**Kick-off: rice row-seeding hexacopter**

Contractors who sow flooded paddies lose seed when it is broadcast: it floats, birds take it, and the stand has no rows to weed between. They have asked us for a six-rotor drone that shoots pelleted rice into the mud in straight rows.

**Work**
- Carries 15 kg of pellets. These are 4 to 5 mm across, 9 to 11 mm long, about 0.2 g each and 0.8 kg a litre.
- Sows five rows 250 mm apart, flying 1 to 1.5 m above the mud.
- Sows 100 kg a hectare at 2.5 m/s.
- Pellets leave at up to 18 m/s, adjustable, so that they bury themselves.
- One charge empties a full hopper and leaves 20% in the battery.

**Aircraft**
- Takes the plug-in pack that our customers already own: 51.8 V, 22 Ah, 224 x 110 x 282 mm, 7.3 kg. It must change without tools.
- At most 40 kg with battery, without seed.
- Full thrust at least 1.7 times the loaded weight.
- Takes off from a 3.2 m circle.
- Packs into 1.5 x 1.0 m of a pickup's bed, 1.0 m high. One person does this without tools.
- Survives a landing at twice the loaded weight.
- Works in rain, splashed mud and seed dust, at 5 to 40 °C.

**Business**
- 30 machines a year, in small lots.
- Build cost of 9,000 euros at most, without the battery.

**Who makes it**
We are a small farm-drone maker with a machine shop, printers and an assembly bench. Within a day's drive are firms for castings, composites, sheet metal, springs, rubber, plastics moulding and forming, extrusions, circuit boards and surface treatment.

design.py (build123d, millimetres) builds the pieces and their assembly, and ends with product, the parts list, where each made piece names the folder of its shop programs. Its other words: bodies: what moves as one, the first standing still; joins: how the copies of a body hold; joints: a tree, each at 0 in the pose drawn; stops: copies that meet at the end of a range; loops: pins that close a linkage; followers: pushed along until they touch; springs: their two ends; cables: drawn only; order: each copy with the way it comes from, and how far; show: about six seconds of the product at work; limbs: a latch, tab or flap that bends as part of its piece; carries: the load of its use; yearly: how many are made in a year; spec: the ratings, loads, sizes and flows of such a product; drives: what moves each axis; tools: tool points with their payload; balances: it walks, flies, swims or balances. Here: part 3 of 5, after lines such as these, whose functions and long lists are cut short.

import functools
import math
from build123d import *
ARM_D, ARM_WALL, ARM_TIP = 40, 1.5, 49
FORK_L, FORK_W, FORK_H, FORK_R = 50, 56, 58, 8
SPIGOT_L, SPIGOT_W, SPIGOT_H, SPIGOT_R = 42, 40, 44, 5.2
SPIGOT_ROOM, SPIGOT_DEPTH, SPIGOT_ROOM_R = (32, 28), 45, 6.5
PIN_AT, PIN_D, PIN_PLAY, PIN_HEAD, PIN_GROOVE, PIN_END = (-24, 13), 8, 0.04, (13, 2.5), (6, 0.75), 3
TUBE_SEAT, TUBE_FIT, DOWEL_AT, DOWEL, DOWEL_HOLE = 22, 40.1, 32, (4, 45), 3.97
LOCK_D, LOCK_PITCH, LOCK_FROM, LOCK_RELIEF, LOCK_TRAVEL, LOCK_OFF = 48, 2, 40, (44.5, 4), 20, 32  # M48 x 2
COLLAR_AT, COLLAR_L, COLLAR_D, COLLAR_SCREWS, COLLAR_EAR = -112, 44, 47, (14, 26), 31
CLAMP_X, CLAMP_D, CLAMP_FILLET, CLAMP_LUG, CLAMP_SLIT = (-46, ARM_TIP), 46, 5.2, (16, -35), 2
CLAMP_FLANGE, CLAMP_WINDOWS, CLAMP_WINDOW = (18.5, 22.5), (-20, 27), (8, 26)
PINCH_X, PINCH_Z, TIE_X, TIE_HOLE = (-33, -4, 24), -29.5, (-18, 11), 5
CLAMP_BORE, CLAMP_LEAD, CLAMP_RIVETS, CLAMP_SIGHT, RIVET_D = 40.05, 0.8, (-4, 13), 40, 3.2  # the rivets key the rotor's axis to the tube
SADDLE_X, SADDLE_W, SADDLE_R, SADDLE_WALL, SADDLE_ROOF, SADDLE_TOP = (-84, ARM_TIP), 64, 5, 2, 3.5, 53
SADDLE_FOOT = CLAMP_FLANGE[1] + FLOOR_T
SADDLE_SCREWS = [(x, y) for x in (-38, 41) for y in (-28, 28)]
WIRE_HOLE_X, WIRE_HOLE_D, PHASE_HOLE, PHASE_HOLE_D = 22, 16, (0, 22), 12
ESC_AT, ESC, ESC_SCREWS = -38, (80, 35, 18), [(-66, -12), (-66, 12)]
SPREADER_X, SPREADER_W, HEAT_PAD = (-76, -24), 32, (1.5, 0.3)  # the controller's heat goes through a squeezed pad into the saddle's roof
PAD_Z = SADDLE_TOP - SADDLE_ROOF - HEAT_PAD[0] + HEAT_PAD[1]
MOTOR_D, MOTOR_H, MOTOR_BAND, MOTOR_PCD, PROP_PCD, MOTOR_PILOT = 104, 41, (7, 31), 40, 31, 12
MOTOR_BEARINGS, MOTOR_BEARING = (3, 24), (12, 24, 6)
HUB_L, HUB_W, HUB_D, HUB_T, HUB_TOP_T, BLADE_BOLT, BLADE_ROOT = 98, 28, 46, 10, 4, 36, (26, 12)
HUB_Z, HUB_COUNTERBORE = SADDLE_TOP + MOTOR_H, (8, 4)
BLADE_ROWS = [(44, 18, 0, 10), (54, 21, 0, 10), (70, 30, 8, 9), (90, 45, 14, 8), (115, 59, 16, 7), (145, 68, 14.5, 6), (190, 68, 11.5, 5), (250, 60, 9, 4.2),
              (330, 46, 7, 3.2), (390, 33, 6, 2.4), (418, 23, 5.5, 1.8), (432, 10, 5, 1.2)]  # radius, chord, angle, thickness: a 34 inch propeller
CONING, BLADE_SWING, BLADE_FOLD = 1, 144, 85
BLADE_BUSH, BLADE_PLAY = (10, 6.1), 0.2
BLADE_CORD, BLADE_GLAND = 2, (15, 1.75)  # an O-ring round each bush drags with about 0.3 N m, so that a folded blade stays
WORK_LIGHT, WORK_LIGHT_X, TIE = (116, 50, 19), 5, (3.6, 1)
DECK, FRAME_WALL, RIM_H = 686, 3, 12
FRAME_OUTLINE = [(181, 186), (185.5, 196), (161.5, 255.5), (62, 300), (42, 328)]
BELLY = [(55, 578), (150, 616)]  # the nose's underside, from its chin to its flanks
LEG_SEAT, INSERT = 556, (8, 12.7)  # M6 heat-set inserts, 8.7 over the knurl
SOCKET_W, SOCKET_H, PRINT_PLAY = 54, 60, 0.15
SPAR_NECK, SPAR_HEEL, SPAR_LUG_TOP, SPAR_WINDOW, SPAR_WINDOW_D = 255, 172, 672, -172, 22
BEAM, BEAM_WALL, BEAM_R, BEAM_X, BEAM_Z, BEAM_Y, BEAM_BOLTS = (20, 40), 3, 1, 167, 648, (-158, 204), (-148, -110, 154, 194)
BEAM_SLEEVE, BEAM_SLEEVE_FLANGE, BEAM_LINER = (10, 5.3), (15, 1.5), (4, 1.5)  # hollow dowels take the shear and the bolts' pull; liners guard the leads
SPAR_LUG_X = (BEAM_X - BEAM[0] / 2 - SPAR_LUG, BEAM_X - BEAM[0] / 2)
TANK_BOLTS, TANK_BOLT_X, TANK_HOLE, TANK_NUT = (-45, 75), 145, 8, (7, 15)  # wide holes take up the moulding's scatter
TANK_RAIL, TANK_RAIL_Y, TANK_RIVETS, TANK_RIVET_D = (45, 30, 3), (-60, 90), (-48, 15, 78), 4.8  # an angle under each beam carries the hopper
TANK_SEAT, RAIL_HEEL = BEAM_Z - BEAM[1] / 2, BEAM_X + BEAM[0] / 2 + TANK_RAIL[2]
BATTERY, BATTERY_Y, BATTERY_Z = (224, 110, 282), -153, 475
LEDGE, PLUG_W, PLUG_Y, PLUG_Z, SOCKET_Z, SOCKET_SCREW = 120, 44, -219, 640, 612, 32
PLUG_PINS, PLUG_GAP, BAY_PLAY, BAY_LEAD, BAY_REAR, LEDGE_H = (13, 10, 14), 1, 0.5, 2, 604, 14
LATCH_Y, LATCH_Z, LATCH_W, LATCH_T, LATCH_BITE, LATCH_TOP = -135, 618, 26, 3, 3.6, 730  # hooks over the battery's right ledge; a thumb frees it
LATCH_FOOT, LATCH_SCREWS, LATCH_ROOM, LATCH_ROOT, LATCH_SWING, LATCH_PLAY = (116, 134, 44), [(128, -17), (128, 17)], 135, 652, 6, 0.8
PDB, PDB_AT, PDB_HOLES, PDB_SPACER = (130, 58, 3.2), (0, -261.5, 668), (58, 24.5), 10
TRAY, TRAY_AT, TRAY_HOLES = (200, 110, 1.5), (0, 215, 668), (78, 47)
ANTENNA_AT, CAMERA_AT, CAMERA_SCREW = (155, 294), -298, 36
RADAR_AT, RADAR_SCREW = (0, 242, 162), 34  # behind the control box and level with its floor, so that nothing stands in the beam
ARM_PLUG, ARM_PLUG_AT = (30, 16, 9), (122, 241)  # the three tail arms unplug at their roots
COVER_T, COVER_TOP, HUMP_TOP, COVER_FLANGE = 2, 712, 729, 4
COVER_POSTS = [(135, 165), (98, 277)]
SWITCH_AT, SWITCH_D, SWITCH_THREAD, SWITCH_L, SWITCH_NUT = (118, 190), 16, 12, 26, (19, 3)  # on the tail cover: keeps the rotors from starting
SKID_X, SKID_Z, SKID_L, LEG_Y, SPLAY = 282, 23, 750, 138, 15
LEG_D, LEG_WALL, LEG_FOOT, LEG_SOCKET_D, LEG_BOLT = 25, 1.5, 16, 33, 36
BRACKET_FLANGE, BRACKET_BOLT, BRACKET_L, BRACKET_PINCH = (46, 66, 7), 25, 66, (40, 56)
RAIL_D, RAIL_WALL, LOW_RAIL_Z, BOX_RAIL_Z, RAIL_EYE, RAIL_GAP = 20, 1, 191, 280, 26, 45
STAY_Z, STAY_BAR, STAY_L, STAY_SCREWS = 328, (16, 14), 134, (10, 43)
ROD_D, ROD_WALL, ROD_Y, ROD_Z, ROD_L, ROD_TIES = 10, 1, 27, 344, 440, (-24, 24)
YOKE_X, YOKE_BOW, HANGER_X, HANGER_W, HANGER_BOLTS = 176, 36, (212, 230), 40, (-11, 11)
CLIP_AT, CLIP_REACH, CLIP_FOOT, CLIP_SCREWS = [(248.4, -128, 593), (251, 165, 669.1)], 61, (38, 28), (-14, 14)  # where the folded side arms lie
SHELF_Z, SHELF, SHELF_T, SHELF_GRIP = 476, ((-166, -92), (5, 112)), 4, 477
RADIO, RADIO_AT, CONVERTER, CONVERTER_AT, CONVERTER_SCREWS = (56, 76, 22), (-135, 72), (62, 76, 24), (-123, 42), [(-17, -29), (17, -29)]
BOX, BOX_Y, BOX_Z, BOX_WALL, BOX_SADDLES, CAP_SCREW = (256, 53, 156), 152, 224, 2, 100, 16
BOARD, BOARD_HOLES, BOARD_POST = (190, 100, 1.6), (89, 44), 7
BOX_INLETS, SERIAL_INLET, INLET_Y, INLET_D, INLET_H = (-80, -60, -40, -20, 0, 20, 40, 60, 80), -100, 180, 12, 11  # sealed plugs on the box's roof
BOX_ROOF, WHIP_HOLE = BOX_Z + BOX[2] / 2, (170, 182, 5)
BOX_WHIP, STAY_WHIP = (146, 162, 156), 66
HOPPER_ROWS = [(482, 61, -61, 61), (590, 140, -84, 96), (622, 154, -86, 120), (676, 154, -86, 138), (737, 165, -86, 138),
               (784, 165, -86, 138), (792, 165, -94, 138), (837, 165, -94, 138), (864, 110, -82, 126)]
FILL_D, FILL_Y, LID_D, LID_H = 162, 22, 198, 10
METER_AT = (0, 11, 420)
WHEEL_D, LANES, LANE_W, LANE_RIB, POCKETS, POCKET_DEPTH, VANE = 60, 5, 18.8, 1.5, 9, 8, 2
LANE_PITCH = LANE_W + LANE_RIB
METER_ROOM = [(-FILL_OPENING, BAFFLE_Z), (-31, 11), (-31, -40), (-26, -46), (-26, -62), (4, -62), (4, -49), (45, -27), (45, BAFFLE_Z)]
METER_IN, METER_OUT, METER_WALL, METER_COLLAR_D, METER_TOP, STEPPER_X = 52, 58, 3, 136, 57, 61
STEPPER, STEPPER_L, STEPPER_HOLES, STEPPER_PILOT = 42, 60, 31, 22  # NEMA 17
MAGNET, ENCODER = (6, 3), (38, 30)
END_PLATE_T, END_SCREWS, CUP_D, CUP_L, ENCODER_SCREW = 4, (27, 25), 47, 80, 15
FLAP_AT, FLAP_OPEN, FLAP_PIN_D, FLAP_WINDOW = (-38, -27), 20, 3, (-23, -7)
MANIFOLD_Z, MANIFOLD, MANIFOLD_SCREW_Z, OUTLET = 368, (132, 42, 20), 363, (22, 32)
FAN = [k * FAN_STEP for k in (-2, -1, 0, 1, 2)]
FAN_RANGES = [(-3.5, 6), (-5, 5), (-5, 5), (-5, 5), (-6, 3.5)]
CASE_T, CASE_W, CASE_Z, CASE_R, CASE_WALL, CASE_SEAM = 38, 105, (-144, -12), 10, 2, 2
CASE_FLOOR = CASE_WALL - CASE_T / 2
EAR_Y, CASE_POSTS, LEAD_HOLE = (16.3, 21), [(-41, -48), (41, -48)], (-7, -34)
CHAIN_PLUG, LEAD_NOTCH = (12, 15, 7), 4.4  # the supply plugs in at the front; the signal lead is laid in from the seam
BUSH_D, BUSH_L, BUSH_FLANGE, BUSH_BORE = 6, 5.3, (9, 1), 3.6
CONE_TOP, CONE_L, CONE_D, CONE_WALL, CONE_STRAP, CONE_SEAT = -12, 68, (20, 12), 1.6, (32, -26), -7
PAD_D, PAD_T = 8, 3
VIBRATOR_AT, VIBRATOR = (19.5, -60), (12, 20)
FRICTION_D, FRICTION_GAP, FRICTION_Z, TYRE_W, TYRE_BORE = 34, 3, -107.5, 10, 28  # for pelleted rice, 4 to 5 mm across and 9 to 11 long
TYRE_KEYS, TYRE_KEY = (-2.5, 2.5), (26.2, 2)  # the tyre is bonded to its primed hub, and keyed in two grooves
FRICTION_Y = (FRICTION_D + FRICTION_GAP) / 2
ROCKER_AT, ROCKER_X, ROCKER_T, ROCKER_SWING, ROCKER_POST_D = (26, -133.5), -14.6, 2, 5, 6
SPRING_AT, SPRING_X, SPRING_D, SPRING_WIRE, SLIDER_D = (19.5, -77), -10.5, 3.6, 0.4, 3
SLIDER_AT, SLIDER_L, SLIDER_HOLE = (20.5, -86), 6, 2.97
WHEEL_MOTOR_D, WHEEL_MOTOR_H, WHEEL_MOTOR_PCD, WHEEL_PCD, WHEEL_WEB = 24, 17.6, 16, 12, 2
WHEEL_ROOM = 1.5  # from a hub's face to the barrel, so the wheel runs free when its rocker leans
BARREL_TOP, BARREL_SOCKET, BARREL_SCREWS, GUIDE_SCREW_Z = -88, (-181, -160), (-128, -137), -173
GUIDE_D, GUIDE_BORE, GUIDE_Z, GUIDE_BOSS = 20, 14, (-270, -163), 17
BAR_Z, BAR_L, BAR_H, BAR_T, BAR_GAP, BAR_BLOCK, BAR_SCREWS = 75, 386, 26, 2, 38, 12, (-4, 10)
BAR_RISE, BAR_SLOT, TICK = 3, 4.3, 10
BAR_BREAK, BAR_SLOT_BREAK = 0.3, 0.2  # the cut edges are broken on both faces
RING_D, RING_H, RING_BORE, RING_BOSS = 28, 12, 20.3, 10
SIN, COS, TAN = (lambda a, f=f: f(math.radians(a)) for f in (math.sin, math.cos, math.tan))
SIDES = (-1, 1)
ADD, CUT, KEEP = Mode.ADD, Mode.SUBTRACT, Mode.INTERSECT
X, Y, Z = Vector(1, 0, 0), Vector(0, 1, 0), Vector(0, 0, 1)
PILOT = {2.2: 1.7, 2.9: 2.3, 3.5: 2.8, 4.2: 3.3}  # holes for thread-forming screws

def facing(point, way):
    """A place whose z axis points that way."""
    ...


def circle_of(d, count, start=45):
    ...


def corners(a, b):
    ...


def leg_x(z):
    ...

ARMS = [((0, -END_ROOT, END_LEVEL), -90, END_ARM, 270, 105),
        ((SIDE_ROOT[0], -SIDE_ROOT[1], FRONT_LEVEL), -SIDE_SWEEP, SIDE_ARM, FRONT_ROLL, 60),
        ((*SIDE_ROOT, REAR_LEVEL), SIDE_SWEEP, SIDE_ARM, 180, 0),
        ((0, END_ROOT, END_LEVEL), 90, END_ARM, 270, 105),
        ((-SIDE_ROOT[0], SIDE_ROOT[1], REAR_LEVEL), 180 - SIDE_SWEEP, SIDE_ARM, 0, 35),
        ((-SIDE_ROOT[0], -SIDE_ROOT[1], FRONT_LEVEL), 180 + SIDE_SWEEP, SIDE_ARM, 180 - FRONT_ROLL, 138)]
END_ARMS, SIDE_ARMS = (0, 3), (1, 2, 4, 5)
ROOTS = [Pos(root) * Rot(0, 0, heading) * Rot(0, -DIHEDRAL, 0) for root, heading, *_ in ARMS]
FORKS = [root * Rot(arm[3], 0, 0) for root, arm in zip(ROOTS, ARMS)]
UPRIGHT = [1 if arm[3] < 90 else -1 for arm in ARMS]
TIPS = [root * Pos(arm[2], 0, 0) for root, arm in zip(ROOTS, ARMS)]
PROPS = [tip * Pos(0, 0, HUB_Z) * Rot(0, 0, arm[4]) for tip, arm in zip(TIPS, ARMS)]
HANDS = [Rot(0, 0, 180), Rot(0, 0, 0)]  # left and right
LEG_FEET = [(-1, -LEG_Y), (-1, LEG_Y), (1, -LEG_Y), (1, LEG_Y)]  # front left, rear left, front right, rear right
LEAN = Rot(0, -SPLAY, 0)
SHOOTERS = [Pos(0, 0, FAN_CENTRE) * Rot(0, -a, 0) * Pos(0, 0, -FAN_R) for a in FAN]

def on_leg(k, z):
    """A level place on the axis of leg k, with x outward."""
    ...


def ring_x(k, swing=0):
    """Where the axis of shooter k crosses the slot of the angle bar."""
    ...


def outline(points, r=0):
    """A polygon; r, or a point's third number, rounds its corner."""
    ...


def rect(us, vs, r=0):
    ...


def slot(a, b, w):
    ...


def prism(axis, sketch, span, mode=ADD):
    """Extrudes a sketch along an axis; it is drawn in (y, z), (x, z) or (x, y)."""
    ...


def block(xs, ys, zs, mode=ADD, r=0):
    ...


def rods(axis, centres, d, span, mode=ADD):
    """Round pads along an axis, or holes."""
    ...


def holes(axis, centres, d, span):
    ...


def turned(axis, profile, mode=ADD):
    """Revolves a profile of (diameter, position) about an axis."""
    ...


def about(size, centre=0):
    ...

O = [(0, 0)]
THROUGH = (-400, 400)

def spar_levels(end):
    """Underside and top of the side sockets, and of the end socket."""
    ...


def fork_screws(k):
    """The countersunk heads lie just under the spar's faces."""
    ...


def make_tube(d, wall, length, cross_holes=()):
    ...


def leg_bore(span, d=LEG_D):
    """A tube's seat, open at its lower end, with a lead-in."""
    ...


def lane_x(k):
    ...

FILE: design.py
def make_distributor():
    w, depth, h = MANIFOLD
    floor, seat = MANIFOLD_Z - h, METER_AT[2] + METER_ROOM[4][1]
    with BuildPart() as distributor:
        block(about(w), about(depth), (floor, MANIFOLD_Z), r=3)
        for k, shooter in enumerate(SHOOTERS):
            loft([Pos(lane_x(k) * 1.06, 0, floor + 2) * rect(about(LANE_PITCH + 7), about(OUTLET[1] + 2)), shooter * Pos(0, 0, 11) * rect(*map(about, OUTLET))])
            with Locations(shooter):
                rods("y", O, OUTLET[0], about(OUTLET[1]))
                block(about(OUTLET[0]), about(OUTLET[1]), (0, 11))
        for x in ROD_TIES:
            block(about(9, x), (-ROD_Y + ROD_D / 2 + 0.2, -12), (ROD_Z - 9, floor + 1))
            for z in about(ROD_D + TIE[1], ROD_Z):
                block(about(TIE[0] + 1, x), (-ROD_Y, -17.4), about(TIE[1] + 0.6, z), CUT)
            block(about(TIE[0] + 1, x), (-19.2, -17.4), about(12.6, ROD_Z), CUT)
        block(about(2 * METER_OUT + 0.4), about(36.4), (seat, MANIFOLD_Z), CUT)
        for k, shooter in enumerate(SHOOTERS):
            mouth, passage = rect(about(LANE_PITCH - 1), about(30)), rect(about(16), about(17))
            loft([Pos(lane_x(k), 0, seat) * mouth, Pos(lane_x(k) * 1.06, 0, floor + 2) * rect(about(LANE_W), about(28)), shooter * Pos(0, 0, 10) * passage], ruled=True, mode=CUT)
            with Locations(shooter):
                prism("z", passage, (-15, 10), CUT)
                holes("y", O, PILOT[3.5], about(OUTLET[1]))
        holes("x", [(0, MANIFOLD_SCREW_Z)], 3.9, THROUGH)
    return distributor.part


# ---- Shooters

def case_outline(inset=0):
    return rect(about(CASE_W - 2 * inset), (CASE_Z[0] + inset, CASE_Z[1] - inset), CASE_R - inset)


def case_openings(vent):
    holes("z", O, 21, (CASE_Z[0] - 1, CASE_Z[0] + 5))
    for z in (-70, -75, -80):
        prism("y", slot((vent[0], z), (vent[1], z), 2.6), (-CASE_W, 4 - CASE_W / 2), CUT)


def slider_at(side, swing):
    """Where a rocker's slider stands when it has swung open."""
    y, z, _ = (Vector(SLIDER_AT) - Vector(ROCKER_AT)).rotate(Axis.Z, -swing)
    return side * (ROCKER_AT[0] + y), ROCKER_AT[1] + z


def make_shooter_case():
    back, top = -CASE_T / 2, CASE_Z[1]
    pivots, straps = ([(side * at[0], at[1]) for side in SIDES] for at in (ROCKER_AT, CONE_STRAP))
    with BuildPart() as case:
        prism("x", case_outline(), (back, CASE_SEAM))
        prism("x", case_outline(CASE_WALL), (CASE_FLOOR, CASE_SEAM), CUT)
        block((back, 12), about(2 * EAR_Y[1]), (top - 5, top))
        for side in SIDES:
            prism("y", outline([(-15, top), (12, top), (9, 9, 8), (-9, 9, 8)]), (side * EAR_Y[0], side * EAR_Y[1]))
            prism("x", slot((side * 12, SPRING_AT[1]), (side * 30, SPRING_AT[1]), 11), (back, ROCKER_X - 0.2))
            prism("x", slot(slider_at(side, 0), slider_at(side, ROCKER_SWING), SLIDER_D + 6), (back, ROCKER_X - 0.2))
            prism("x", slot(slider_at(side, 0.2), slider_at(side, ROCKER_SWING - 0.2), SLIDER_D + 0.4), (CASE_FLOOR - 1, 0), CUT)
        prism("z", slot((0, 0), (20, 0), 30), (top - 6, top), CUT)
        holes("y", O, BUSH_D + 0.3, THROUGH)
        block((back, -GUIDE_BORE / 2), about(11), about(24, FRICTION_Z))  # backs the seed between the wheels
        rods("x", CASE_POSTS, 7, (back, CASE_T / 2 - CASE_WALL))
        rods("x", straps, 8, (back, CONE_SEAT))
        rods("x", pivots, 10, (back, ROCKER_X))
        rods("x", pivots, ROCKER_POST_D, (back, ROCKER_X + ROCKER_T + 0.2))
        holes("x", CASE_POSTS, PILOT[2.9], (6, CASE_T))
        holes("x", straps + pivots, PILOT[2.9], THROUGH)
        holes("x", [(0, z) for z in BARREL_SCREWS], 3.2, THROUGH)
        holes("y", [LEAD_HOLE], CHAIN_PLUG[0] + 2 * PRINT_PLAY, (-CASE_W, 5 - CASE_W / 2))
        prism("y", slot(LEAD_HOLE, (CASE_SEAM, LEAD_HOLE[1]), LEAD_NOTCH), (CASE_W / 2 - 5, CASE_W), CUT)
        case_openings((-12, -3))
        block((0, 9), about(21), (CASE_Z[0] - 1, CASE_Z[0] + 5), CUT)
    return case.part


def make_shooter_cover():
    front = CASE_T / 2
    with BuildPart() as cover:
        prism("x", case_outline(), (CASE_SEAM, front))
        chamfer(cover.faces().sort_by(Axis.X)[-1].edges(), 1)
        prism("x", case_outline(CASE_WALL), (CASE_SEAM, front - CASE_WALL), CUT)
        for side in SIDES:  # locating lips
            block((CASE_SEAM - 3, front - 1), about(1.6, side * (CASE_W / 2 - CASE_WALL - 1)), (-130, -95))
            block((CASE_SEAM, front - 1), about(2, side * (CASE_W / 2 - CASE_WALL)), (-130, -95))
        block((0, 15.5), about(2 * EAR_Y[1] + 0.6), (CASE_Z[1] - 5.3, 0), CUT)
        holes("x", CASE_POSTS, 3.2, THROUGH)
        case_openings((7, 12))
    return cover.part


def make_cone():
    mouth, tip = CONE_D
    inside = [(mouth + 4, CONE_TOP), (mouth, CONE_TOP - 6), (mouth, CONE_TOP - 20), (tip, CONE_TOP - CONE_L)]
    seat = CONE_SEAT + PAD_T
    with BuildPart() as cone:
        turned("z", [(0, CONE_TOP), *[(d + 2 * CONE_WALL, z) for d, z in inside], (0, CONE_TOP - CONE_L)])
        prism("x", rect(about(2 * CONE_STRAP[0] + 10), about(10, CONE_STRAP[1]), 3), (seat, seat + 2))
        holder = VIBRATOR_AT[1] + 2, VIBRATOR_AT[1] + 16
        rods("z", [(0, VIBRATOR_AT[0])], VIBRATOR[0] + 4, holder)
        block(about(8), (0, VIBRATOR_AT[0]), holder)
        holes("z", [(0, VIBRATOR_AT[0])], VIBRATOR[0] + 0.1, holder)
        turned("z", [(0, CONE_TOP), *inside, (0, CONE_TOP - CONE_L)], CUT)
        holes("x", [(side * CONE_STRAP[0], CONE_STRAP[1]) for side in SIDES], 3.4, THROUGH)
    return cone.part


def make_cone_pad():
    return make_tube(PAD_D, (PAD_D - 3) / 2, PAD_T)


def make_barrel():
    """The acceleration tube: the wheels reach into it through two windows."""
    wheels, low, high = [(side * FRICTION_Y, FRICTION_Z) for side in SIDES], *BARREL_SOCKET
    with BuildPart() as barrel:
        turned("z", [(0, BARREL_TOP), (GUIDE_D, BARREL_TOP), (GUIDE_D, high), (GUIDE_D + 6, high), (GUIDE_D + 6, low), (0, low)])
        with PolarLocations(0, 3, 30, 180):
            block(about(GUIDE_D + 5.6), about(2.4), (high, CASE_Z[0] - 0.5))
        block((CASE_FLOOR, 0), about(11), (BARREL_SCREWS[1] - 4, BARREL_SCREWS[0] + 4))
        block((0, GUIDE_BOSS), about(9), about(9, GUIDE_SCREW_Z))
        block((0, GUIDE_D / 2 + 2), about(13), (BARREL_SCREWS[0], BARREL_TOP))
        holes("z", O, GUIDE_BORE, THROUGH)
        leg_bore((low, GUIDE_Z[1]), GUIDE_D + 0.2)
        holes("x", wheels, FRICTION_D + 1.6, (-GUIDE_D, WHEEL_FACE + WHEEL_WEB + WHEEL_ROOM))
        holes("x", wheels, WHEEL_MOTOR_D - 2, THROUGH)
        block((-GUIDE_D, 0), about(GUIDE_D), about(25, FRICTION_Z), CUT)
        holes("x", [(0, z) for z in BARREL_SCREWS], PILOT[2.9], (CASE_FLOOR, -8.6))
        holes("x", [(0, GUIDE_SCREW_Z)], PILOT[2.9], (0, GUIDE_D))
    return barrel.part


def make_guide_tube():
    with BuildPart() as tube:
        add(make_tube(GUIDE_D, (GUIDE_D - GUIDE_BORE) / 2, GUIDE_Z[1] - GUIDE_Z[0]))
        holes("x", [(0, GUIDE_SCREW_Z - GUIDE_Z[0])], 3, (0, GUIDE_D))
    return tube.part


ROCKER_MOTOR = (FRICTION_Y - ROCKER_AT[0], FRICTION_Z - ROCKER_AT[1])
ROCKER_HEAD = (SPRING_AT[0] - ROCKER_AT[0], SPRING_AT[1] - ROCKER_AT[1])
ROCKER_POSTS = [(ROCKER_HEAD[0] + 5 * k, ROCKER_HEAD[1]) for k in range(3)]  # the post is pressed into one of three holes, which sets the spring's pull
ROCKER_SLIDER = (SLIDER_AT[0] - ROCKER_AT[0], SLIDER_AT[1] - ROCKER_AT[1])


def make_rocker():
    """Flat, from its pivot; the left one is the right one turned over."""
    (mx, my), (hx, hy) = ROCKER_MOTOR, ROCKER_HEAD
    with BuildPart() as rocker:
        with BuildSketch() as plan:
            add(slot((0, 0), ROCKER_MOTOR, 12))
            with Locations(ROCKER_MOTOR):
                Circle(WHEEL_MOTOR_D / 2)
            add(rect(about(9, hx + 1), (my, hy)))
            add(slot(ROCKER_HEAD, (hx + 10, hy), 9))
            with Locations((0, 0)):
                Circle(ROCKER_POST_D / 2 + 0.2, mode=CUT)
        extrude(plan.sketch, ROCKER_T / 2, both=True)
        holes("z", [ROCKER_MOTOR], 6, THROUGH)
        holes("z", [(mx + x, my + y) for x, y in circle_of(WHEEL_MOTOR_PCD, 2, 90)], 2.2, THROUGH)
        holes("z", ROCKER_POSTS, SLIDER_D, THROUGH)
        holes("z", [ROCKER_SLIDER], SLIDER_HOLE, THROUGH)
    return rocker.part


def post_profile():
    """From the rocker's face, with the spring's groove in front."""
    hook = SPRING_X - ROCKER_X - ROCKER_T
    return [(4, hook + 1.3), (4, hook + 0.5), (2.4, hook + 0.5), (2.4, hook - 0.5), (4, hook - 0.5), (4, 0), (SLIDER_D + 0.045, 0), (SLIDER_D + 0.045, 0.3 - ROCKER_T),
            (SLIDER_D - 0.4, -ROCKER_T)]


def make_spring_post():
    with BuildPart() as post:
        turned("z", [(0, post_profile()[0][1]), *post_profile(), (0, post_profile()[-1][1])])
    return post.part


SPRING_L = 2 * SPRING_AT[0] - 4


def make_rocker_spring():
    return make_tube(SPRING_D, SPRING_WIRE, SPRING_L)


WHEEL_FACE, WHEEL_CUP, WHEEL_BORE = ROCKER_X + ROCKER_T + WHEEL_MOTOR_H, WHEEL_MOTOR_D + 0.2, 3.1
WHEEL_HOLES = [(2.2, circle_of(WHEEL_PCD, 3, 0)), (4, circle_of(WHEEL_PCD + 3, 3, 60))]  # for screws, and for cooling air


def make_wheel_hub():
    """A cup that fits over the motor's bell."""
    with BuildPart() as hub:
        turned("z", [(WHEEL_BORE, WHEEL_FACE + WHEEL_WEB), (TYRE_BORE - 1, WHEEL_FACE + WHEEL_WEB), (TYRE_BORE, WHEEL_FACE + WHEEL_WEB - 0.5), (TYRE_BORE, -TYRE_W / 2),
                     (WHEEL_CUP, -TYRE_W / 2), (WHEEL_CUP, WHEEL_FACE), (WHEEL_BORE, WHEEL_FACE)])
        for z in TYRE_KEYS:
            add(make_ring(TYRE_BORE, TYRE_KEY[0], about(TYRE_KEY[1], z)), mode=CUT)
        for d, centres in WHEEL_HOLES:
            holes("z", centres, d, THROUGH)
    return hub.part


def make_tyre():
    with BuildPart() as tyre:  # polyurethane, 60 Shore A
        turned("z", [(TYRE_BORE, -TYRE_W / 2), (FRICTION_D, -TYRE_W / 2, 0.6), (FRICTION_D, TYRE_W / 2, 0.6), (TYRE_BORE, TYRE_W / 2)])
        for z in TYRE_KEYS:
            add(make_ring(TYRE_BORE, TYRE_KEY[0], about(TYRE_KEY[1], z)))
    return tyre.part


def bush_profile():
    return [(BUSH_FLANGE[0], BUSH_L + BUSH_FLANGE[1]), (BUSH_FLANGE[0], BUSH_L), (BUSH_D, BUSH_L), (BUSH_D, 0.3), (BUSH_D - 0.6, 0)]


def make_hinge_bush():
    with BuildPart() as bush:
        turned("z", [(BUSH_BORE, BUSH_L + BUSH_FLANGE[1]), *bush_profile(), (BUSH_BORE, 0)])
    return bush.part


def ring_outline():
    with BuildSketch() as plan:
        Circle(RING_D / 2)
        Rectangle(RING_BOSS, BAR_GAP)
        fillet(plan.vertices().filter_by(lambda v: 1 < abs(v.Y) < RING_D / 2), 3.2)
    return plan.sketch


def make_angle_ring():
    with BuildPart() as ring:
        prism("z", ring_outline(), about(RING_H))
        holes("z", O, RING_BORE, THROUGH)
        holes("y", O, 4, THROUGH)  # M4
    return ring.part


def bar_slots():
    return [slot(*[(ring_x(k, swing), 0) for swing in FAN_RANGES[k]], BAR_SLOT) for k in range(len(FAN))]


def bar_ticks():
    """The scale that the rings are set by: the ends of each tick."""
    top = BAR_RISE + BAR_H / 2 - 1
    return [((k * TICK, top), (k * TICK, top - (9 if k % 5 == 0 else 5))) for k in range(-17, 18)]


def bar_outline():
    return rect(about(BAR_L), about(BAR_H, BAR_RISE), 2)


def make_angle_strip():
    with BuildPart() as strip:
        with BuildSketch():
            add(bar_outline())
            add(bar_slots(), mode=CUT)
        extrude(amount=BAR_T)
        chamfer([edge for face in strip.faces().filter_by(Plane.XY) for edge in face.outer_wire().edges()], BAR_BREAK)
        chamfer([edge for face in strip.faces().filter_by(Plane.XY) for edge in face.inner_wires().edges()], BAR_SLOT_BREAK)
        holes("z", [(side * (BAR_L - BAR_BLOCK) / 2, y) for side in SIDES for y in BAR_SCREWS], 3.2, THROUGH)
        prism("z", Sketch([rect(about(0.3, a[0]), (a[1], b[1])).face() for a, b in bar_ticks()]), (BAR_T - 0.3, BAR_T), CUT)
    return strip.part


def make_bar_block():
    x0, x1 = BAR_L / 2 - BAR_BLOCK, BAR_L / 2
    with BuildPart() as end:
        prism("x", rect(about(BAR_GAP), about(BAR_H, BAR_RISE), 1), (x0, x1))
        block((x1, x1 + 6), about(16), about(12, BAR_RISE))
        holes("y", [((x0 + x1) / 2, z) for z in BAR_SCREWS], PILOT[2.9], THROUGH)
        holes("x", [(0, BAR_RISE)], PILOT[4.2], THROUGH)
    return end.part


# ---- Bought parts

CAP_HEADS = {2: (3.8, 1.5), 3: (5.5, 2.5), 4: (7, 3), 5: (8.5, 4), 6: (10, 5)}  # ISO 4762: head, key
NUTS = {4: (7, 3.2, 5), 5: (8, 4.7, 6.2)}  # ISO 10511: across flats, metal, overall


def hex_socket(key, span):
    with BuildSketch() as socket:
        RegularPolygon(key / 2, 6, major_radius=False)
    prism("z", socket.sketch, span, CUT)


@functools.cache
def make_cap_screw(d, length):
    head, key = CAP_HEADS[d]
    with BuildPart() as screw:
        turned("z", [(0, d), (0.9 * head, d), (head, 0.9 * d), (head, 0), (d, 0), (d, -length), (0, -length)])
        hex_socket(key, (0.45 * d, d))
    return screw.part


@functools.cache
def make_button_screw(d, length):
    with BuildPart() as screw:
        turned("z", [(0, 0.55 * d), (0.8 * d, 0.55 * d), (1.7 * d, 0.22 * d), (1.9 * d, 0.08 * d), (1.9 * d, 0), (d, 0), (d, -length), (0, -length)])
        hex_socket(0.6 * d, (0.2 * d, d))
    return screw.part


@functools.cache
def make_sunk_screw(d, length):
    with BuildPart() as screw:
        turned("z", [(0, 0), (2.24 * d, 0), (d, -0.62 * d), (d, -length), (0, -length)])
        hex_socket(0.6 * d, (-0.45 * d, 0))
    return screw.part


@functools.cache
def make_blind_rivet(d, length):
    with BuildPart() as rivet:  # its upset tail is left off
        turned("z", [(0.5 * d, 0.28 * d), (1.2 * d, 0.25 * d), (2 * d, 0.06 * d), (2 * d, 0), (d, 0), (d, -length), (0.5 * d, -length)])
    return rivet.part


def make_rivet_nut():
    d, length = TANK_NUT
    with BuildPart() as nut:  # its bulb is left off
        turned("z", [(5, 0), (d, 0), (d, length, 1), (0, length), (0, length - 2), (5, length - 2)])
    return nut.part


@functools.cache
def make_tapping_screw(d, length):
    with BuildPart() as screw:
        turned("z", [(0, 0.83 * d), (1.25 * d, 0.83 * d), (1.9 * d, 0.48 * d), (1.9 * d, 0), (d, 0), (d, 0.8 * d - length), (0.2 * d, -length), (0, -length)])
        with PolarLocations(0, 2, 0, 180):
            block(about(d), about(0.2 * d), (0.4 * d, d), CUT)
    return screw.part


@functools.cache
def make_lock_nut(d):
    flats, metal, height = NUTS[d]
    with BuildPart() as nut:
        with BuildSketch():
            RegularPolygon(flats / 2, 6, major_radius=False)
        extrude(amount=metal)
        turned("z", [(0, metal), (0.94 * flats, metal), (0.8 * flats, height), (0, height)])
        holes("z", O, d, THROUGH)
    return nut.part


def make_ring(outside, bore, span):
    with BuildPart() as ring:
        rods("z", O, outside, span)
        holes("z", O, bore, THROUGH)
    return ring.part


def make_rod(d, span):
    with BuildPart() as rod:
        rods("z", O, d, span)
    return rod.part


def make_o_ring(bore, cord):
    with BuildPart() as ring:
        Torus((bore + cord) / 2, cord / 2)
    return ring.part


def make_e_clip(groove, outside, t):
    with BuildPart() as clip:
        add(make_ring(outside, groove, (0, t)))
        block((0, outside), about(0.85 * groove), (0, t), CUT)
    return clip.part


def make_grommet(d, length, wall=None):
    """A little larger than its hole, and with a barb behind a wall that leaves room for one."""
    barb = [(d + 0.3, -wall), (d + 1.8, -wall)] if wall else []
    with BuildPart() as grommet:
        turned("z", [(d - 2.6, 1.2), (d + 3, 1.2, 0.5), (d + 3, 0), (d + 0.3, 0), *barb, (d + 0.3, -length), (d - 2.6, -length)])
    return grommet.part


def make_unit(size, r=3, foot=0):
    """A boxed module that stands on z = foot."""
    with BuildPart() as unit:
        block(about(size[0]), about(size[1]), (foot, foot + size[2]), r=r)
        chamfer(unit.faces().sort_by(Axis.Z)[-1].edges(), 1)
    return unit.part


def make_motor_base():
    bore, seat, width = MOTOR_BEARING
    with BuildPart() as base:
        turned("z", [(seat - 4, 0), (MOTOR_D - 14, 0), (MOTOR_D - 1, 4), (MOTOR_D - 1, MOTOR_BAND[0] - 1), (50, MOTOR_BAND[0] - 1), (50, 12), (32, 12), (32, 30), (seat - 4, 30)])
        for z in MOTOR_BEARINGS:
            holes("z", O, seat, (z, z + width))
        with PolarLocations(0, 18):
            prism("z", rect((36, 49), about(9), 2), (0, MOTOR_BAND[0]), CUT)
        holes("z", circle_of(MOTOR_PCD, 4), 4, (0, 9))
    return base.part


def make_motor_stator():
    with BuildPart() as stator:
        add(make_ring(60, 32, (12, 28)))
        with PolarLocations(0, 24):
            prism("x", rect(about(7), (9, 29), 3), (29, 45.5))
    return stator.part


def make_motor_cap():
    top, low = MOTOR_H, MOTOR_BAND[1]
    with BuildPart() as cap:
        turned("z", [(0, top + 4), (MOTOR_PILOT - 0.05, top + 4), (MOTOR_PILOT - 0.05, top), (MOTOR_D - 12, top), (MOTOR_D, top - 5), (MOTOR_D, low), (MOTOR_D - 6, low), (MOTOR_D - 14, top - 4),
                     (44, top - 4), (40, low), (15, low), (15, 30), (MOTOR_BEARING[0], 30), (MOTOR_BEARING[0], 3), (15, 3), (15, 1.5), (0, 1.5)])
        with PolarLocations(0, 6):
            prism("z", outline([(26, -8), (42, -14), (42, 14), (26, 8)], 3), (low, top), CUT)
        holes("z", circle_of(PROP_PCD, 4), 4, (top - 8, top))
    return cap.part


def make_blade(hand):
    """From its bolt; hand 1 turns anticlockwise as seen from above."""
    foil = [(-0.55, 0.06), (-0.25, 0.36), (0.1, 0.52), (0.34, 0.4), (0.45, 0), (0.34, -0.34), (0.1, -0.42), (-0.25, -0.26), (-0.55, -0.06)]
    sections = []
    for radius, chord, angle, thick in BLADE_ROWS:
        place = Pos(radius - BLADE_BOLT, 0, BLADE_ROOT[1] / 2 + (radius - BLADE_ROWS[0][0]) * TAN(CONING)) * Rot(hand * angle, 0, 0)
        with BuildSketch() as section:
            with BuildLine():
                skin = Spline(*[(hand * u * chord, v * thick) for u, v in foil])
                Line(skin @ 1, skin @ 0)
            make_face()
        sections.append(place * (Plane.YZ * section.sketch))
    with BuildPart() as blade:
        loft(sections, ruled=True)
        rods("z", O, BLADE_ROOT[0], (0, BLADE_ROOT[1]))
        holes("z", O, BLADE_BUSH[0] + BLADE_PLAY, THROUGH)
        holes("z", O, BLADE_GLAND[0], (BLADE_ROOT[1] + BLADE_PLAY - BLADE_GLAND[1], BLADE_ROOT[1]))
    return blade.part

def make_speed_controller():
    with BuildPart() as esc:
        add(make_unit(ESC))
        block([x - ESC_AT for x in SPREADER_X], about(SPREADER_W), (ESC[2], PAD_Z - SADDLE_FOOT), r=2)
        holes("z", [(x - ESC_AT, y) for x, y in ESC_SCREWS], 3, (0, 6))
    return esc.part


def make_heat_pad():
    with BuildPart() as pad:
        block(SPREADER_X, about(SPREADER_W), (0, HEAT_PAD[0]), r=2)
    return pad.part


def make_arm_lamp():
    with BuildPart() as lamp:
        turned("x", [(0, -14), (ARM_D - 2 * ARM_WALL - 0.2, -14), (ARM_D - 2 * ARM_WALL - 0.2, 0), (CLAMP_D, 0), (CLAMP_D - 1, 21, 9), (0, 22)])
        prism("x", rect(about(16), (CLAMP_LUG[1] + 1, 0), 4), (2, 15))
        holes("x", O, 28, (-14, -4))
    return lamp.part


def make_band(inside):
    """A cable tie, drawn tight round an outline in (y, z)."""
    with BuildPart() as tie:
        prism("x", offset(inside, TIE[1], mode=Mode.PRIVATE), about(TIE[0]))
        prism("x", inside, about(TIE[0]), CUT)
    return tie.part


def make_light_tie():
    w, top, eye = WORK_LIGHT[1] / 2, CLAMP_LUG[1], PINCH_Z - 1.7
    return make_band(outline([(-w, top - WORK_LIGHT[2]), (w, top - WORK_LIGHT[2]), (w, top), (CLAMP_LUG[0] / 2, eye), (-CLAMP_LUG[0] / 2, eye), (-w, top)]))


def make_rod_tie():
    return make_band(outline([(-ROD_D / 2, -ROD_D / 2, 4.99), (ROD_Y - 19.2, -ROD_D / 2), (ROD_Y - 19.2, ROD_D / 2), (-ROD_D / 2, ROD_D / 2, 4.99)]))


def make_plug_tie():
    return make_band(outline([(-LEG_D / 2, -LEG_D / 2, 12.49), (LEG_D / 2 + 12, -LEG_D / 2), (LEG_D / 2 + 12, LEG_D / 2), (-LEG_D / 2, LEG_D / 2, 12.49)]))


def make_plug_pair():
    with BuildPart() as plug:
        block(about(LEG_D), (0, 12), about(30), r=1)
        block(about(LEG_D), (10.5, 12), about(1.5, 6), CUT)
    return plug.part


def make_inlet_plug():
    """A panel socket with its angled plug, whose lead leaves toward -y."""
    with BuildPart() as plug:
        turned("z", [(0, -9), (INLET_D, -9), (INLET_D, 0), (INLET_D + 4, 0), (INLET_D + 4, 2), (INLET_D + 2, 2), (INLET_D + 2, INLET_H + 7, 3), (0, INLET_H + 7)])
        rods("y", [(0, INLET_H)], 10, (-20, 0))
    return plug.part


def make_safety_switch():
    """A latching button in a lit ring."""
    with BuildPart() as switch:
        turned("z", [(0, -SWITCH_L), (SWITCH_D - 2, -SWITCH_L), (SWITCH_D - 2, -SWITCH_THREAD), (SWITCH_D, -SWITCH_THREAD), (SWITCH_D, 0), (SWITCH_D + 4, 0), (SWITCH_D + 4, 2, 1), (0, 2)])
        rods("z", O, 11, (1, 5))
    return switch.part


def make_chain_plug():
    d, body, h = CHAIN_PLUG
    with BuildPart() as plug:
        turned("z", [(0, -CASE_WALL - 4), (d, -CASE_WALL - 4), (d, 0), (body, 0), (body, h, 2), (0, h)])
    return plug.part


def make_battery():
    w, depth, h = BATTERY
    deck, front, (pin_x, pin_d, pin_l) = DECK - BATTERY_Z, -depth / 2, PLUG_PINS
    with BuildPart() as battery:
        block(about(w), about(depth), (0, h), r=8)
        chamfer(battery.faces().sort_by(Axis.Z)[-1].edges(), 5)
        prism("y", rect(about(w - 44), (12, deck - 40), 4), (front, front + 2.5), CUT)
        for z in range(28, 100, 14):
            prism("y", slot((-60, z), (15, z), 4), (front, front + 4), CUT)
        for x in (30, 44, 58):
            prism("y", slot((x, 84), (x + 26, 44), 4), (front, front + 4), CUT)
        for side in SIDES:
            block((side * w / 2, side * LEDGE), (front + 14, -front - 10), (deck, deck + LEDGE_H))
            prism("x", rect(about(depth - 36), (12, deck - 82), 4), (side * w / 2, side * (w / 2 - 2.5)), CUT)
        prism("y", rect((-w / 2 + 12, -w / 2 + 32), (h - 32, h - 10), 2), (front, front + 3), CUT)  # charge gauge
        block(about(w - 76), (front, 20), (h - 14, h), CUT)
        block(about(w - 56), about(16), about(6, h - 7), CUT)
        block(about(PLUG_W), (PLUG_Y - BATTERY_Y - 10, front + 1), (PLUG_Z - BATTERY_Z, deck + 30), r=2)
        rods("z", [(side * pin_x, PLUG_Y - BATTERY_Y) for side in SIDES], pin_d, (PLUG_Z - BATTERY_Z - pin_l, PLUG_Z - BATTERY_Z))
        block(about(6), about(10, PLUG_Y - BATTERY_Y), (PLUG_Z - BATTERY_Z - 8, PLUG_Z - BATTERY_Z))  # data contacts
    return battery.part


def make_battery_handle():
    h, reach = BATTERY[2], BATTERY[0] / 2 - 38
    with BuildPart() as handle:
        with BuildSketch() as strap:
            with BuildLine():
                arch = ThreePointArc((-reach, h - 3), (0, h + 17), (reach, h - 3))
                under = ThreePointArc((-reach, h - 10), (0, h + 12), (reach, h - 10))
                Line(arch @ 0, under @ 0)
                Line(arch @ 1, under @ 1)
            make_face(mode=ADD)
        prism("y", strap.sketch, about(22))
        for side in SIDES:
            block((side * (reach - 4), side * (reach + 9)), about(16), about(6, h - 7))
    return handle.part


def make_battery_socket():
    pin_x, pin_d, _ = PLUG_PINS
    bore = pin_d + 2 * BAY_PLAY
    with BuildPart() as socket:
        block(about(PLUG_W + 4), about(20), (0, PLUG_Z - PLUG_GAP - SOCKET_Z), r=2)
        block(about(2 * SOCKET_SCREW + 10), about(16), (0, 4), r=2)
        for side in SIDES:  # a sprung band grips each pin, and follows the pack's play
            with Locations((side * pin_x, 0)):
                turned("z", [(0, 11), (bore, 11), (bore, 16), (pin_d, 17), (pin_d, 22), (bore, 24), (bore, 25), (pin_d + 5, 27), (0, 27)], CUT)
        block(about(6 + 2 * BAY_PLAY), about(10 + 2 * BAY_PLAY), (18, 40), CUT)
        holes("z", [(side * SOCKET_SCREW, 0) for side in SIDES], 3.9, THROUGH)
    return socket.part


def make_camera_bar():
    with BuildPart() as bar:
        block(about(2 * CAMERA_SCREW + 12), about(16), (-4, 0), r=3)
        block(about(30), about(20), (-12, 0))
        prism("x", rect((-24, -9), (-26, -9), 5), about(120))
        block(about(24), (-22, 8), (-40, -8), r=5)
        rods("y", [(0, -30)], 15, (-32, -20))
        holes("z", [(side * CAMERA_SCREW, 0) for side in SIDES], 3.9, (-4, 0))
    return bar.part


def make_radar():
    with BuildPart() as radar:
        block(about(54), about(54), (-16, 0), r=8)
        block(about(2 * RADAR_SCREW + 10), about(16), (-4, 0), r=3)
        holes("z", [(side * RADAR_SCREW, 0) for side in SIDES], 3.9, THROUGH)
    return radar.part


def make_antenna(d, length, stud):
    with BuildPart() as antenna:
        turned("z", [(0, -stud), (6, -stud), (6, 0), (d, 0), (d, length, d / 5), (0, length)])
    return antenna.part


def make_thin_nut(d, flats, height):
    with BuildPart() as nut:
        with BuildSketch():
            RegularPolygon(flats / 2, 6, major_radius=False)
            Circle(d / 2, mode=CUT)
        extrude(amount=height)
    return nut.part


def make_converter():
    with BuildPart() as converter:
        add(make_unit(CONVERTER))
        holes("z", [(x, -y) for x, y in CONVERTER_SCREWS], 4, (0, 9))
    return converter.part


def make_stepper():
    half = STEPPER / 2
    with BuildPart() as motor:
        prism("x", outline([(u * a, v * b) for (u, v), flip in zip(((1, 1), (-1, 1), (-1, -1), (1, -1)), (1, -1, 1, -1)) for a, b in ((half, half - 4), (half - 4, half))[::flip]]), (0, STEPPER_L))
        rods("x", O, STEPPER_PILOT, (-2, 0))
        block((STEPPER_L - 11, STEPPER_L - 1), (-half - 6, -half), about(16))
        holes("x", O, 5.05, (-2, STEPPER_L - 4))
        holes("x", corners(STEPPER_HOLES / 2, STEPPER_HOLES / 2), 3, (0, 6))
    return motor.part


def make_stepper_shaft():
    with BuildPart() as shaft:
        rods("x", O, 5, (-24, STEPPER_L - 4))
        block((-24, -6), THROUGH, (2, 3), CUT)
    return shaft.part


def make_encoder():
    with BuildPart() as encoder:
        rods("x", O, ENCODER[0], (-ENCODER[1], 0))
        holes("x", O, 12, (-1.5, 0))
        holes("x", [(0, side * ENCODER_SCREW) for side in SIDES], 3, (-6, 0))
    return encoder.part


def make_wheel_motor_base():
    with BuildPart() as base:
        turned("z", [(3.05, 0), (WHEEL_MOTOR_D - 1, 0), (WHEEL_MOTOR_D - 1, 4.5), (8, 4.5), (8, 6), (19, 6), (19, 13), (3.05, 13)])
        holes("z", circle_of(WHEEL_MOTOR_PCD, 2, 90), 2, (0, 4))
    return base.part


def make_wheel_motor_bell():
    top = WHEEL_MOTOR_H
    with BuildPart() as bell:
        turned("z", [(0, top + 5), (3, top + 5), (3, top), (WHEEL_MOTOR_D, top), (WHEEL_MOTOR_D, 5.2), (19.6, 5.2), (19.6, 13.6), (3, 13.6), (3, 0.5), (0, 0.5)])
        holes("z", circle_of(WHEEL_PCD, 3, 0), 2, (13, top))
    return bell.part


def make_eccentric():
    with BuildPart() as weight:
        rods("z", O, 9, (-7, -1))
        block((1.6, 6), THROUGH, THROUGH, CUT)
        rods("z", O, 1.5, (-7, VIBRATOR[1] - 1))
    return weight.part


def make_detector():
    with BuildPart() as gate:
        block((-8, 12), about(22), (0, 6.5), r=3)
        turned("z", [(0, 0), (13, 0), (13, 4), (14, 6.5), (0, 6.5)], CUT)
    return gate.part


# ---- Where each copy stands

LID, METER = Pos(0, FILL_Y, HOPPER_ROWS[-1][0]), Pos(METER_AT)
FLAP = METER * Pos(0, *FLAP_AT)
BOARD_PLACE = Plane((0, BOX_Y + BOX_WALL + BOARD_POST, BOX_Z), x_dir=-X, z_dir=Y).location
MOTORS = [tip * Pos(0, 0, SADDLE_TOP) for tip in TIPS]
COLLARS = [TIPS[k] * Pos(COLLAR_AT, 0, 0) * Rot(turn + (0 if k == 1 else 90), 0, 0) for k in SIDE_ARMS for turn in (0, 180)]
PINS = [fork * facing((*PIN_AT, up * FORK_H / 2), Z * up) for fork, up in zip(FORKS, UPRIGHT)]
LEGS = range(len(LEG_FEET))
TEES = [on_leg(k, SKID_Z) * LEAN for k in LEGS]
BRACKETS = [on_leg(k, LEG_SEAT) for k in LEGS]
BRACKET_WASHERS = [at * facing((0, side * BRACKET_BOLT, -BRACKET_FLANGE[2]), -Z) for at in BRACKETS for side in SIDES]
RAIL_JOINTS = [on_leg(k, LOW_RAIL_Z) for k in LEGS] + [on_leg(k, BOX_RAIL_Z) for k in (1, 3)]
STAYS = [on_leg(k, STAY_Z) * LEAN * Rot(180 if side * y > 0 else 0, 0, 0) for k, (side, y) in enumerate(LEG_FEET)]
PINCHES = [*[at * LEAN * Pos(0, 0, -s) for at in BRACKETS for s in BRACKET_PINCH], on_leg(1, SHELF_GRIP) * LEAN, *STAYS, *[at * LEAN for at in RAIL_JOINTS]]
ROD_BLOCKS = [hand * Pos(leg_x(STAY_Z), 0, STAY_Z) for hand in HANDS]
YOKES = [hand * Pos(YOKE_X, 0, LOW_RAIL_Z) for hand in HANDS]
CLIPS = [Pos(side * x, y, z) * hand for x, y, z in CLIP_AT for side, hand in zip(SIDES, HANDS)]
STRIPS = [hand * Pos(0, -BAR_GAP / 2, BAR_Z) * Rot(90, 0, 0) for hand in HANDS[::-1]]
RINGS = [Pos(ring_x(k), 0, BAR_Z) * Rot(0, -a, 0) for k, a in enumerate(FAN)]
RAIL_CAPS = [Pos(side * BOX_SADDLES, LEG_Y, z) for side in SIDES for z in (LOW_RAIL_Z, BOX_RAIL_Z)]
WHIPS = [facing(BOX_WHIP, -Z), STAYS[3] * Pos(0, LEG_Y - STAY_WHIP, STAY_BAR[1] / 2)]
PAIRS = [(shooter, side) for shooter in SHOOTERS for side in SIDES]
WHEELS = [shooter * facing((0, side * FRICTION_Y, FRICTION_Z), X) for shooter, side in PAIRS]
PIVOTS = [shooter * facing((ROCKER_X, side * ROCKER_AT[0], ROCKER_AT[1]), X) for shooter, side in PAIRS]
BUSHES = [shooter * facing((0, side * OUTLET[1] / 2, 0), Y * side) for shooter, side in PAIRS]
PADS = [shooter * facing((CONE_SEAT, side * CONE_STRAP[0], CONE_STRAP[1]), X) for shooter, side in PAIRS]
HOPPER_WASHERS = [facing((side * TANK_BOLT_X, y, TANK_SEAT - TANK_RAIL[2]), -Z) for y in TANK_BOLTS for side in SIDES]
SLEEVES = [facing((side * FRAME_OUTLINE[0][0], y, BEAM_Z), X * side) for y in BEAM_BOLTS for side in SIDES]
BEAM_WASHERS = [facing((side * SPAR_LUG_X[0], y, BEAM_Z), X * -side) for y in BEAM_BOLTS for side in SIDES]
INLETS = [Pos(x, INLET_Y, BOX_ROOF) for x in (SERIAL_INLET, *BOX_INLETS)]
LATCH, ARM_PLUG_Z = Pos(0, LATCH_Y, 0), spar_levels(1)[0][1]
BLADES = [prop * hand * Pos(BLADE_BOLT, 0, HUB_T) for prop in PROPS for hand in HANDS]
TRAY_TOP = Pos(TRAY_AT) * Pos(0, 0, TRAY[2])
FLIP = Rot(180, 0, 0)

PLACES = {
    "Nose frame": [Pos()], "Tail frame": [Pos()], "Nose spar": [Pos()], "Tail spar": [Pos()],
    "Spar grommet": [facing((side * SPAR_LUG_X[1], SPAR_WINDOW, BEAM_Z), X * side) for side in SIDES],
    "Side beam": [Pos(side * BEAM_X, 0, BEAM_Z) * Rot(0, 90 - 90 * side, 0) for side in SIDES],
    "Beam liner": [facing((side * BEAM_X, y, BEAM_Z), Y * y) for side in SIDES for y in BEAM_Y],
    "Beam sleeve": SLEEVES, "Beam bolt": [sleeve * Pos(0, 0, BEAM_SLEEVE_FLANGE[1]) for sleeve in SLEEVES],
    "Beam washer": BEAM_WASHERS, "Beam nut": [washer * Pos(0, 0, 1.2) for washer in BEAM_WASHERS],
    "Hopper rail": [Pos(side * RAIL_HEEL, sum(TANK_RAIL_Y) / 2, TANK_SEAT - TANK_RAIL[2]) * hand for side, hand in zip(SIDES, HANDS[::-1])],
    "Rail rivet": [facing((side * RAIL_HEEL, y, BEAM_Z), X * side) for side in SIDES for y in TANK_RIVETS],
    "Nose cover": [Pos()], "Tail cover": [HANDS[0]],
    "Cover screw": [Pos(side * x, end * d, COVER_TOP) for end in SIDES for x, d in COVER_POSTS for side in SIDES],
    "Safety switch": [Pos(*SWITCH_AT, COVER_TOP)], "Switch nut": [Pos(*SWITCH_AT, COVER_TOP - COVER_T) * FLIP],
    "Arm clip": CLIPS,
    "Clip screw": [clip * facing((4 - CLIP_REACH, y, 0), X) for clip in CLIPS for y in CLIP_SCREWS],
    "Power board": [Pos(PDB_AT)],
    "Board spacer": [Pos(PDB_AT) * Pos(x, y, -PDB_SPACER) for x, y in corners(*PDB_HOLES)],
    "Power board screw": [Pos(PDB_AT) * Pos(x, y, PDB[2]) for x, y in corners(*PDB_HOLES)],
    "Avionics tray": [Pos(TRAY_AT)],
    "Tray screw": [TRAY_TOP * Pos(x, y) for x, y in corners(*TRAY_HOLES)],
    "Flight controller": [TRAY_TOP], "Satellite receiver": [TRAY_TOP * Pos(68, 0)], "Control receiver": [TRAY_TOP * Pos(-68, 0)],
    "Satellite antenna": [Pos(side * ANTENNA_AT[0], ANTENNA_AT[1], DECK) for side in SIDES],
    "Whip antenna": WHIPS,
    "Antenna nut": [*[facing((side * ANTENNA_AT[0], ANTENNA_AT[1], DECK - 5), -Z) for side in SIDES], WHIPS[0] * Pos(0, 0, -4) * FLIP, WHIPS[1] * Pos(0, 0, -STAY_BAR[1]) * FLIP],
    "Camera bar": [Pos(0, CAMERA_AT, BELLY[0][1])], "Height radar": [Pos(RADAR_AT)],
    "Sensor screw": [facing((side * x, y, z - 4), -Z) for x, y, z in ((CAMERA_SCREW, CAMERA_AT, BELLY[0][1]), (RADAR_SCREW, *RADAR_AT[1:])) for side in SIDES],
    "Battery": [Pos(0, BATTERY_Y, BATTERY_Z)], "Battery handle": [Pos(0, BATTERY_Y, BATTERY_Z)],
    "Battery socket": [Pos(0, PLUG_Y, SOCKET_Z)],
    "Socket screw": [Pos(side * SOCKET_SCREW, PLUG_Y, SOCKET_Z + 4) for side in SIDES],
    "Battery latch": [LATCH], "Latch screw": [LATCH * Pos(x, y, LATCH_Z + 5) for x, y in LATCH_SCREWS],
    "Arm plug": [Pos(side * ARM_PLUG_AT[0], ARM_PLUG_AT[1], ARM_PLUG_Z + tier * ARM_PLUG[2]) for side, tier in ((1, 0), (1, 1), (-1, 0))],

    "Side fork": [FORKS[k] for k in SIDE_ARMS], "End fork": [FORKS[k] for k in END_ARMS],
    "Lock ring": [fork * facing((LOCK_FROM - LOCK_RELIEF[1] / 2, 0, 0), X) for fork in FORKS],
    "Tongue": FORKS, "Sleeve nut": FORKS, "Fold pin": PINS,
    "Fork screw": [screw for k in range(len(ARMS)) for screw in fork_screws(k)],
    "Fold grommet": [fork * facing((SPIGOT_DEPTH - FORK_L - SPIGOT_L, 0, 0), -X) for fork in FORKS],
    "Fold clip": [pin * Pos(0, 0, -FORK_H - 0.82) for pin in PINS],
    "Tube dowel": [fork * Pos(DOWEL_AT, 0, -DOWEL[1] / 2) for fork in FORKS],
    "End arm tube": [ROOTS[k] for k in END_ARMS], "Side arm tube": [ROOTS[2], ROOTS[4]], "Right arm tube": [ROOTS[1]], "Left arm tube": [ROOTS[5]],
    "Collar half": COLLARS,
    "Collar screw": [half * facing((side * COLLAR_SCREWS[0], 5, COLLAR_SCREWS[1]), Y) for half in COLLARS for side in SIDES],
    "Tube clamp": TIPS, "Motor saddle": TIPS,
    "Clamp screw": [tip * facing((x, -CLAMP_LUG[0] / 2, PINCH_Z), -Y) for tip in TIPS for x in PINCH_X],
    "Clamp rivet": [tip * facing((x, side * CLAMP_D / 2, 0), Y * side) for tip in TIPS for side in SIDES for x in CLAMP_RIVETS],
    "Phase grommet": [tip * facing((*PHASE_HOLE, SADDLE_TOP - SADDLE_ROOF), -Z) for tip in TIPS],
    "Heat pad": [tip * Pos(0, 0, PAD_Z) for tip in TIPS],
    "Saddle floor": [tip * Pos(0, 0, CLAMP_FLANGE[1]) for tip in TIPS],
    "Arm bush": [tip * Pos(WIRE_HOLE_X, 0, SADDLE_FOOT) for tip in TIPS],
    "Saddle screw": [tip * facing((x, y, CLAMP_FLANGE[0]), -Z) for tip in TIPS for x, y in SADDLE_SCREWS],
    "Speed controller": [tip * Pos(ESC_AT, 0, SADDLE_FOOT) for tip in TIPS],
    "Controller screw": [tip * facing((x, y, CLAMP_FLANGE[1]), -Z) for tip in TIPS for x, y in ESC_SCREWS],
    "Motor base": MOTORS, "Motor stator": MOTORS,
    "Motor bearing": [motor * Pos(0, 0, z) for motor in MOTORS for z in MOTOR_BEARINGS],
    "Motor cap": [prop * Pos(0, 0, -MOTOR_H) for prop in PROPS], "Magnet ring": [prop * Pos(0, 0, -MOTOR_H) for prop in PROPS],
    "Motor screw": [motor * facing((x, y, -SADDLE_ROOF), -Z) for motor in MOTORS for x, y in circle_of(MOTOR_PCD, 4)],
    "Propeller hub": PROPS,
    "Hub screw": [prop * Pos(x, y, HUB_T - HUB_COUNTERBORE[1]) for prop in PROPS for x, y in circle_of(PROP_PCD, 4)],
    "Clockwise blade": [prop * hand * Pos(BLADE_BOLT, 0, HUB_T) for prop in PROPS[::2] for hand in HANDS],
    "Anticlockwise blade": [prop * hand * Pos(BLADE_BOLT, 0, HUB_T) for prop in PROPS[1::2] for hand in HANDS],
    "Blade bush": BLADES, "Blade ring": [blade * Pos(0, 0, BLADE_ROOT[1] + BLADE_PLAY - BLADE_GLAND[1] / 2) for blade in BLADES],
    "Hub plate": [prop * Pos(0, 0, HUB_T + BLADE_ROOT[1] + BLADE_PLAY) for prop in PROPS],
    "Blade bolt": [prop * hand * Pos(BLADE_BOLT, 0, HUB_T + BLADE_ROOT[1] + BLADE_PLAY + HUB_TOP_T) for prop in PROPS for hand in HANDS],
    "White lamp": [TIPS[0] * Pos(ARM_TIP, 0, 0)],
    "Green lamp": [TIPS[k] * Pos(ARM_TIP, 0, 0) for k in (1, 5)],
    "Red lamp": [TIPS[k] * Pos(ARM_TIP, 0, 0) for k in (2, 3, 4)],
    "Work light": [TIPS[k] * Pos(WORK_LIGHT_X, 0, CLAMP_LUG[1] - WORK_LIGHT[2]) for k in SIDE_ARMS],
    "Light tie": [TIPS[k] * Pos(x, 0, 0) for k in SIDE_ARMS for x in TIE_X],

    "Leg insert": [at * facing((0, side * BRACKET_BOLT, 0), -Z) for at in BRACKETS for side in SIDES],
    "Leg bracket": BRACKETS,
    "Bracket washer": BRACKET_WASHERS, "Bracket bolt": [washer * Pos(0, 0, 1.6) for washer in BRACKET_WASHERS],
    "Leg": [tee * Pos(0, 0, LEG_FOOT) for tee in TEES], "Skid tee": TEES,
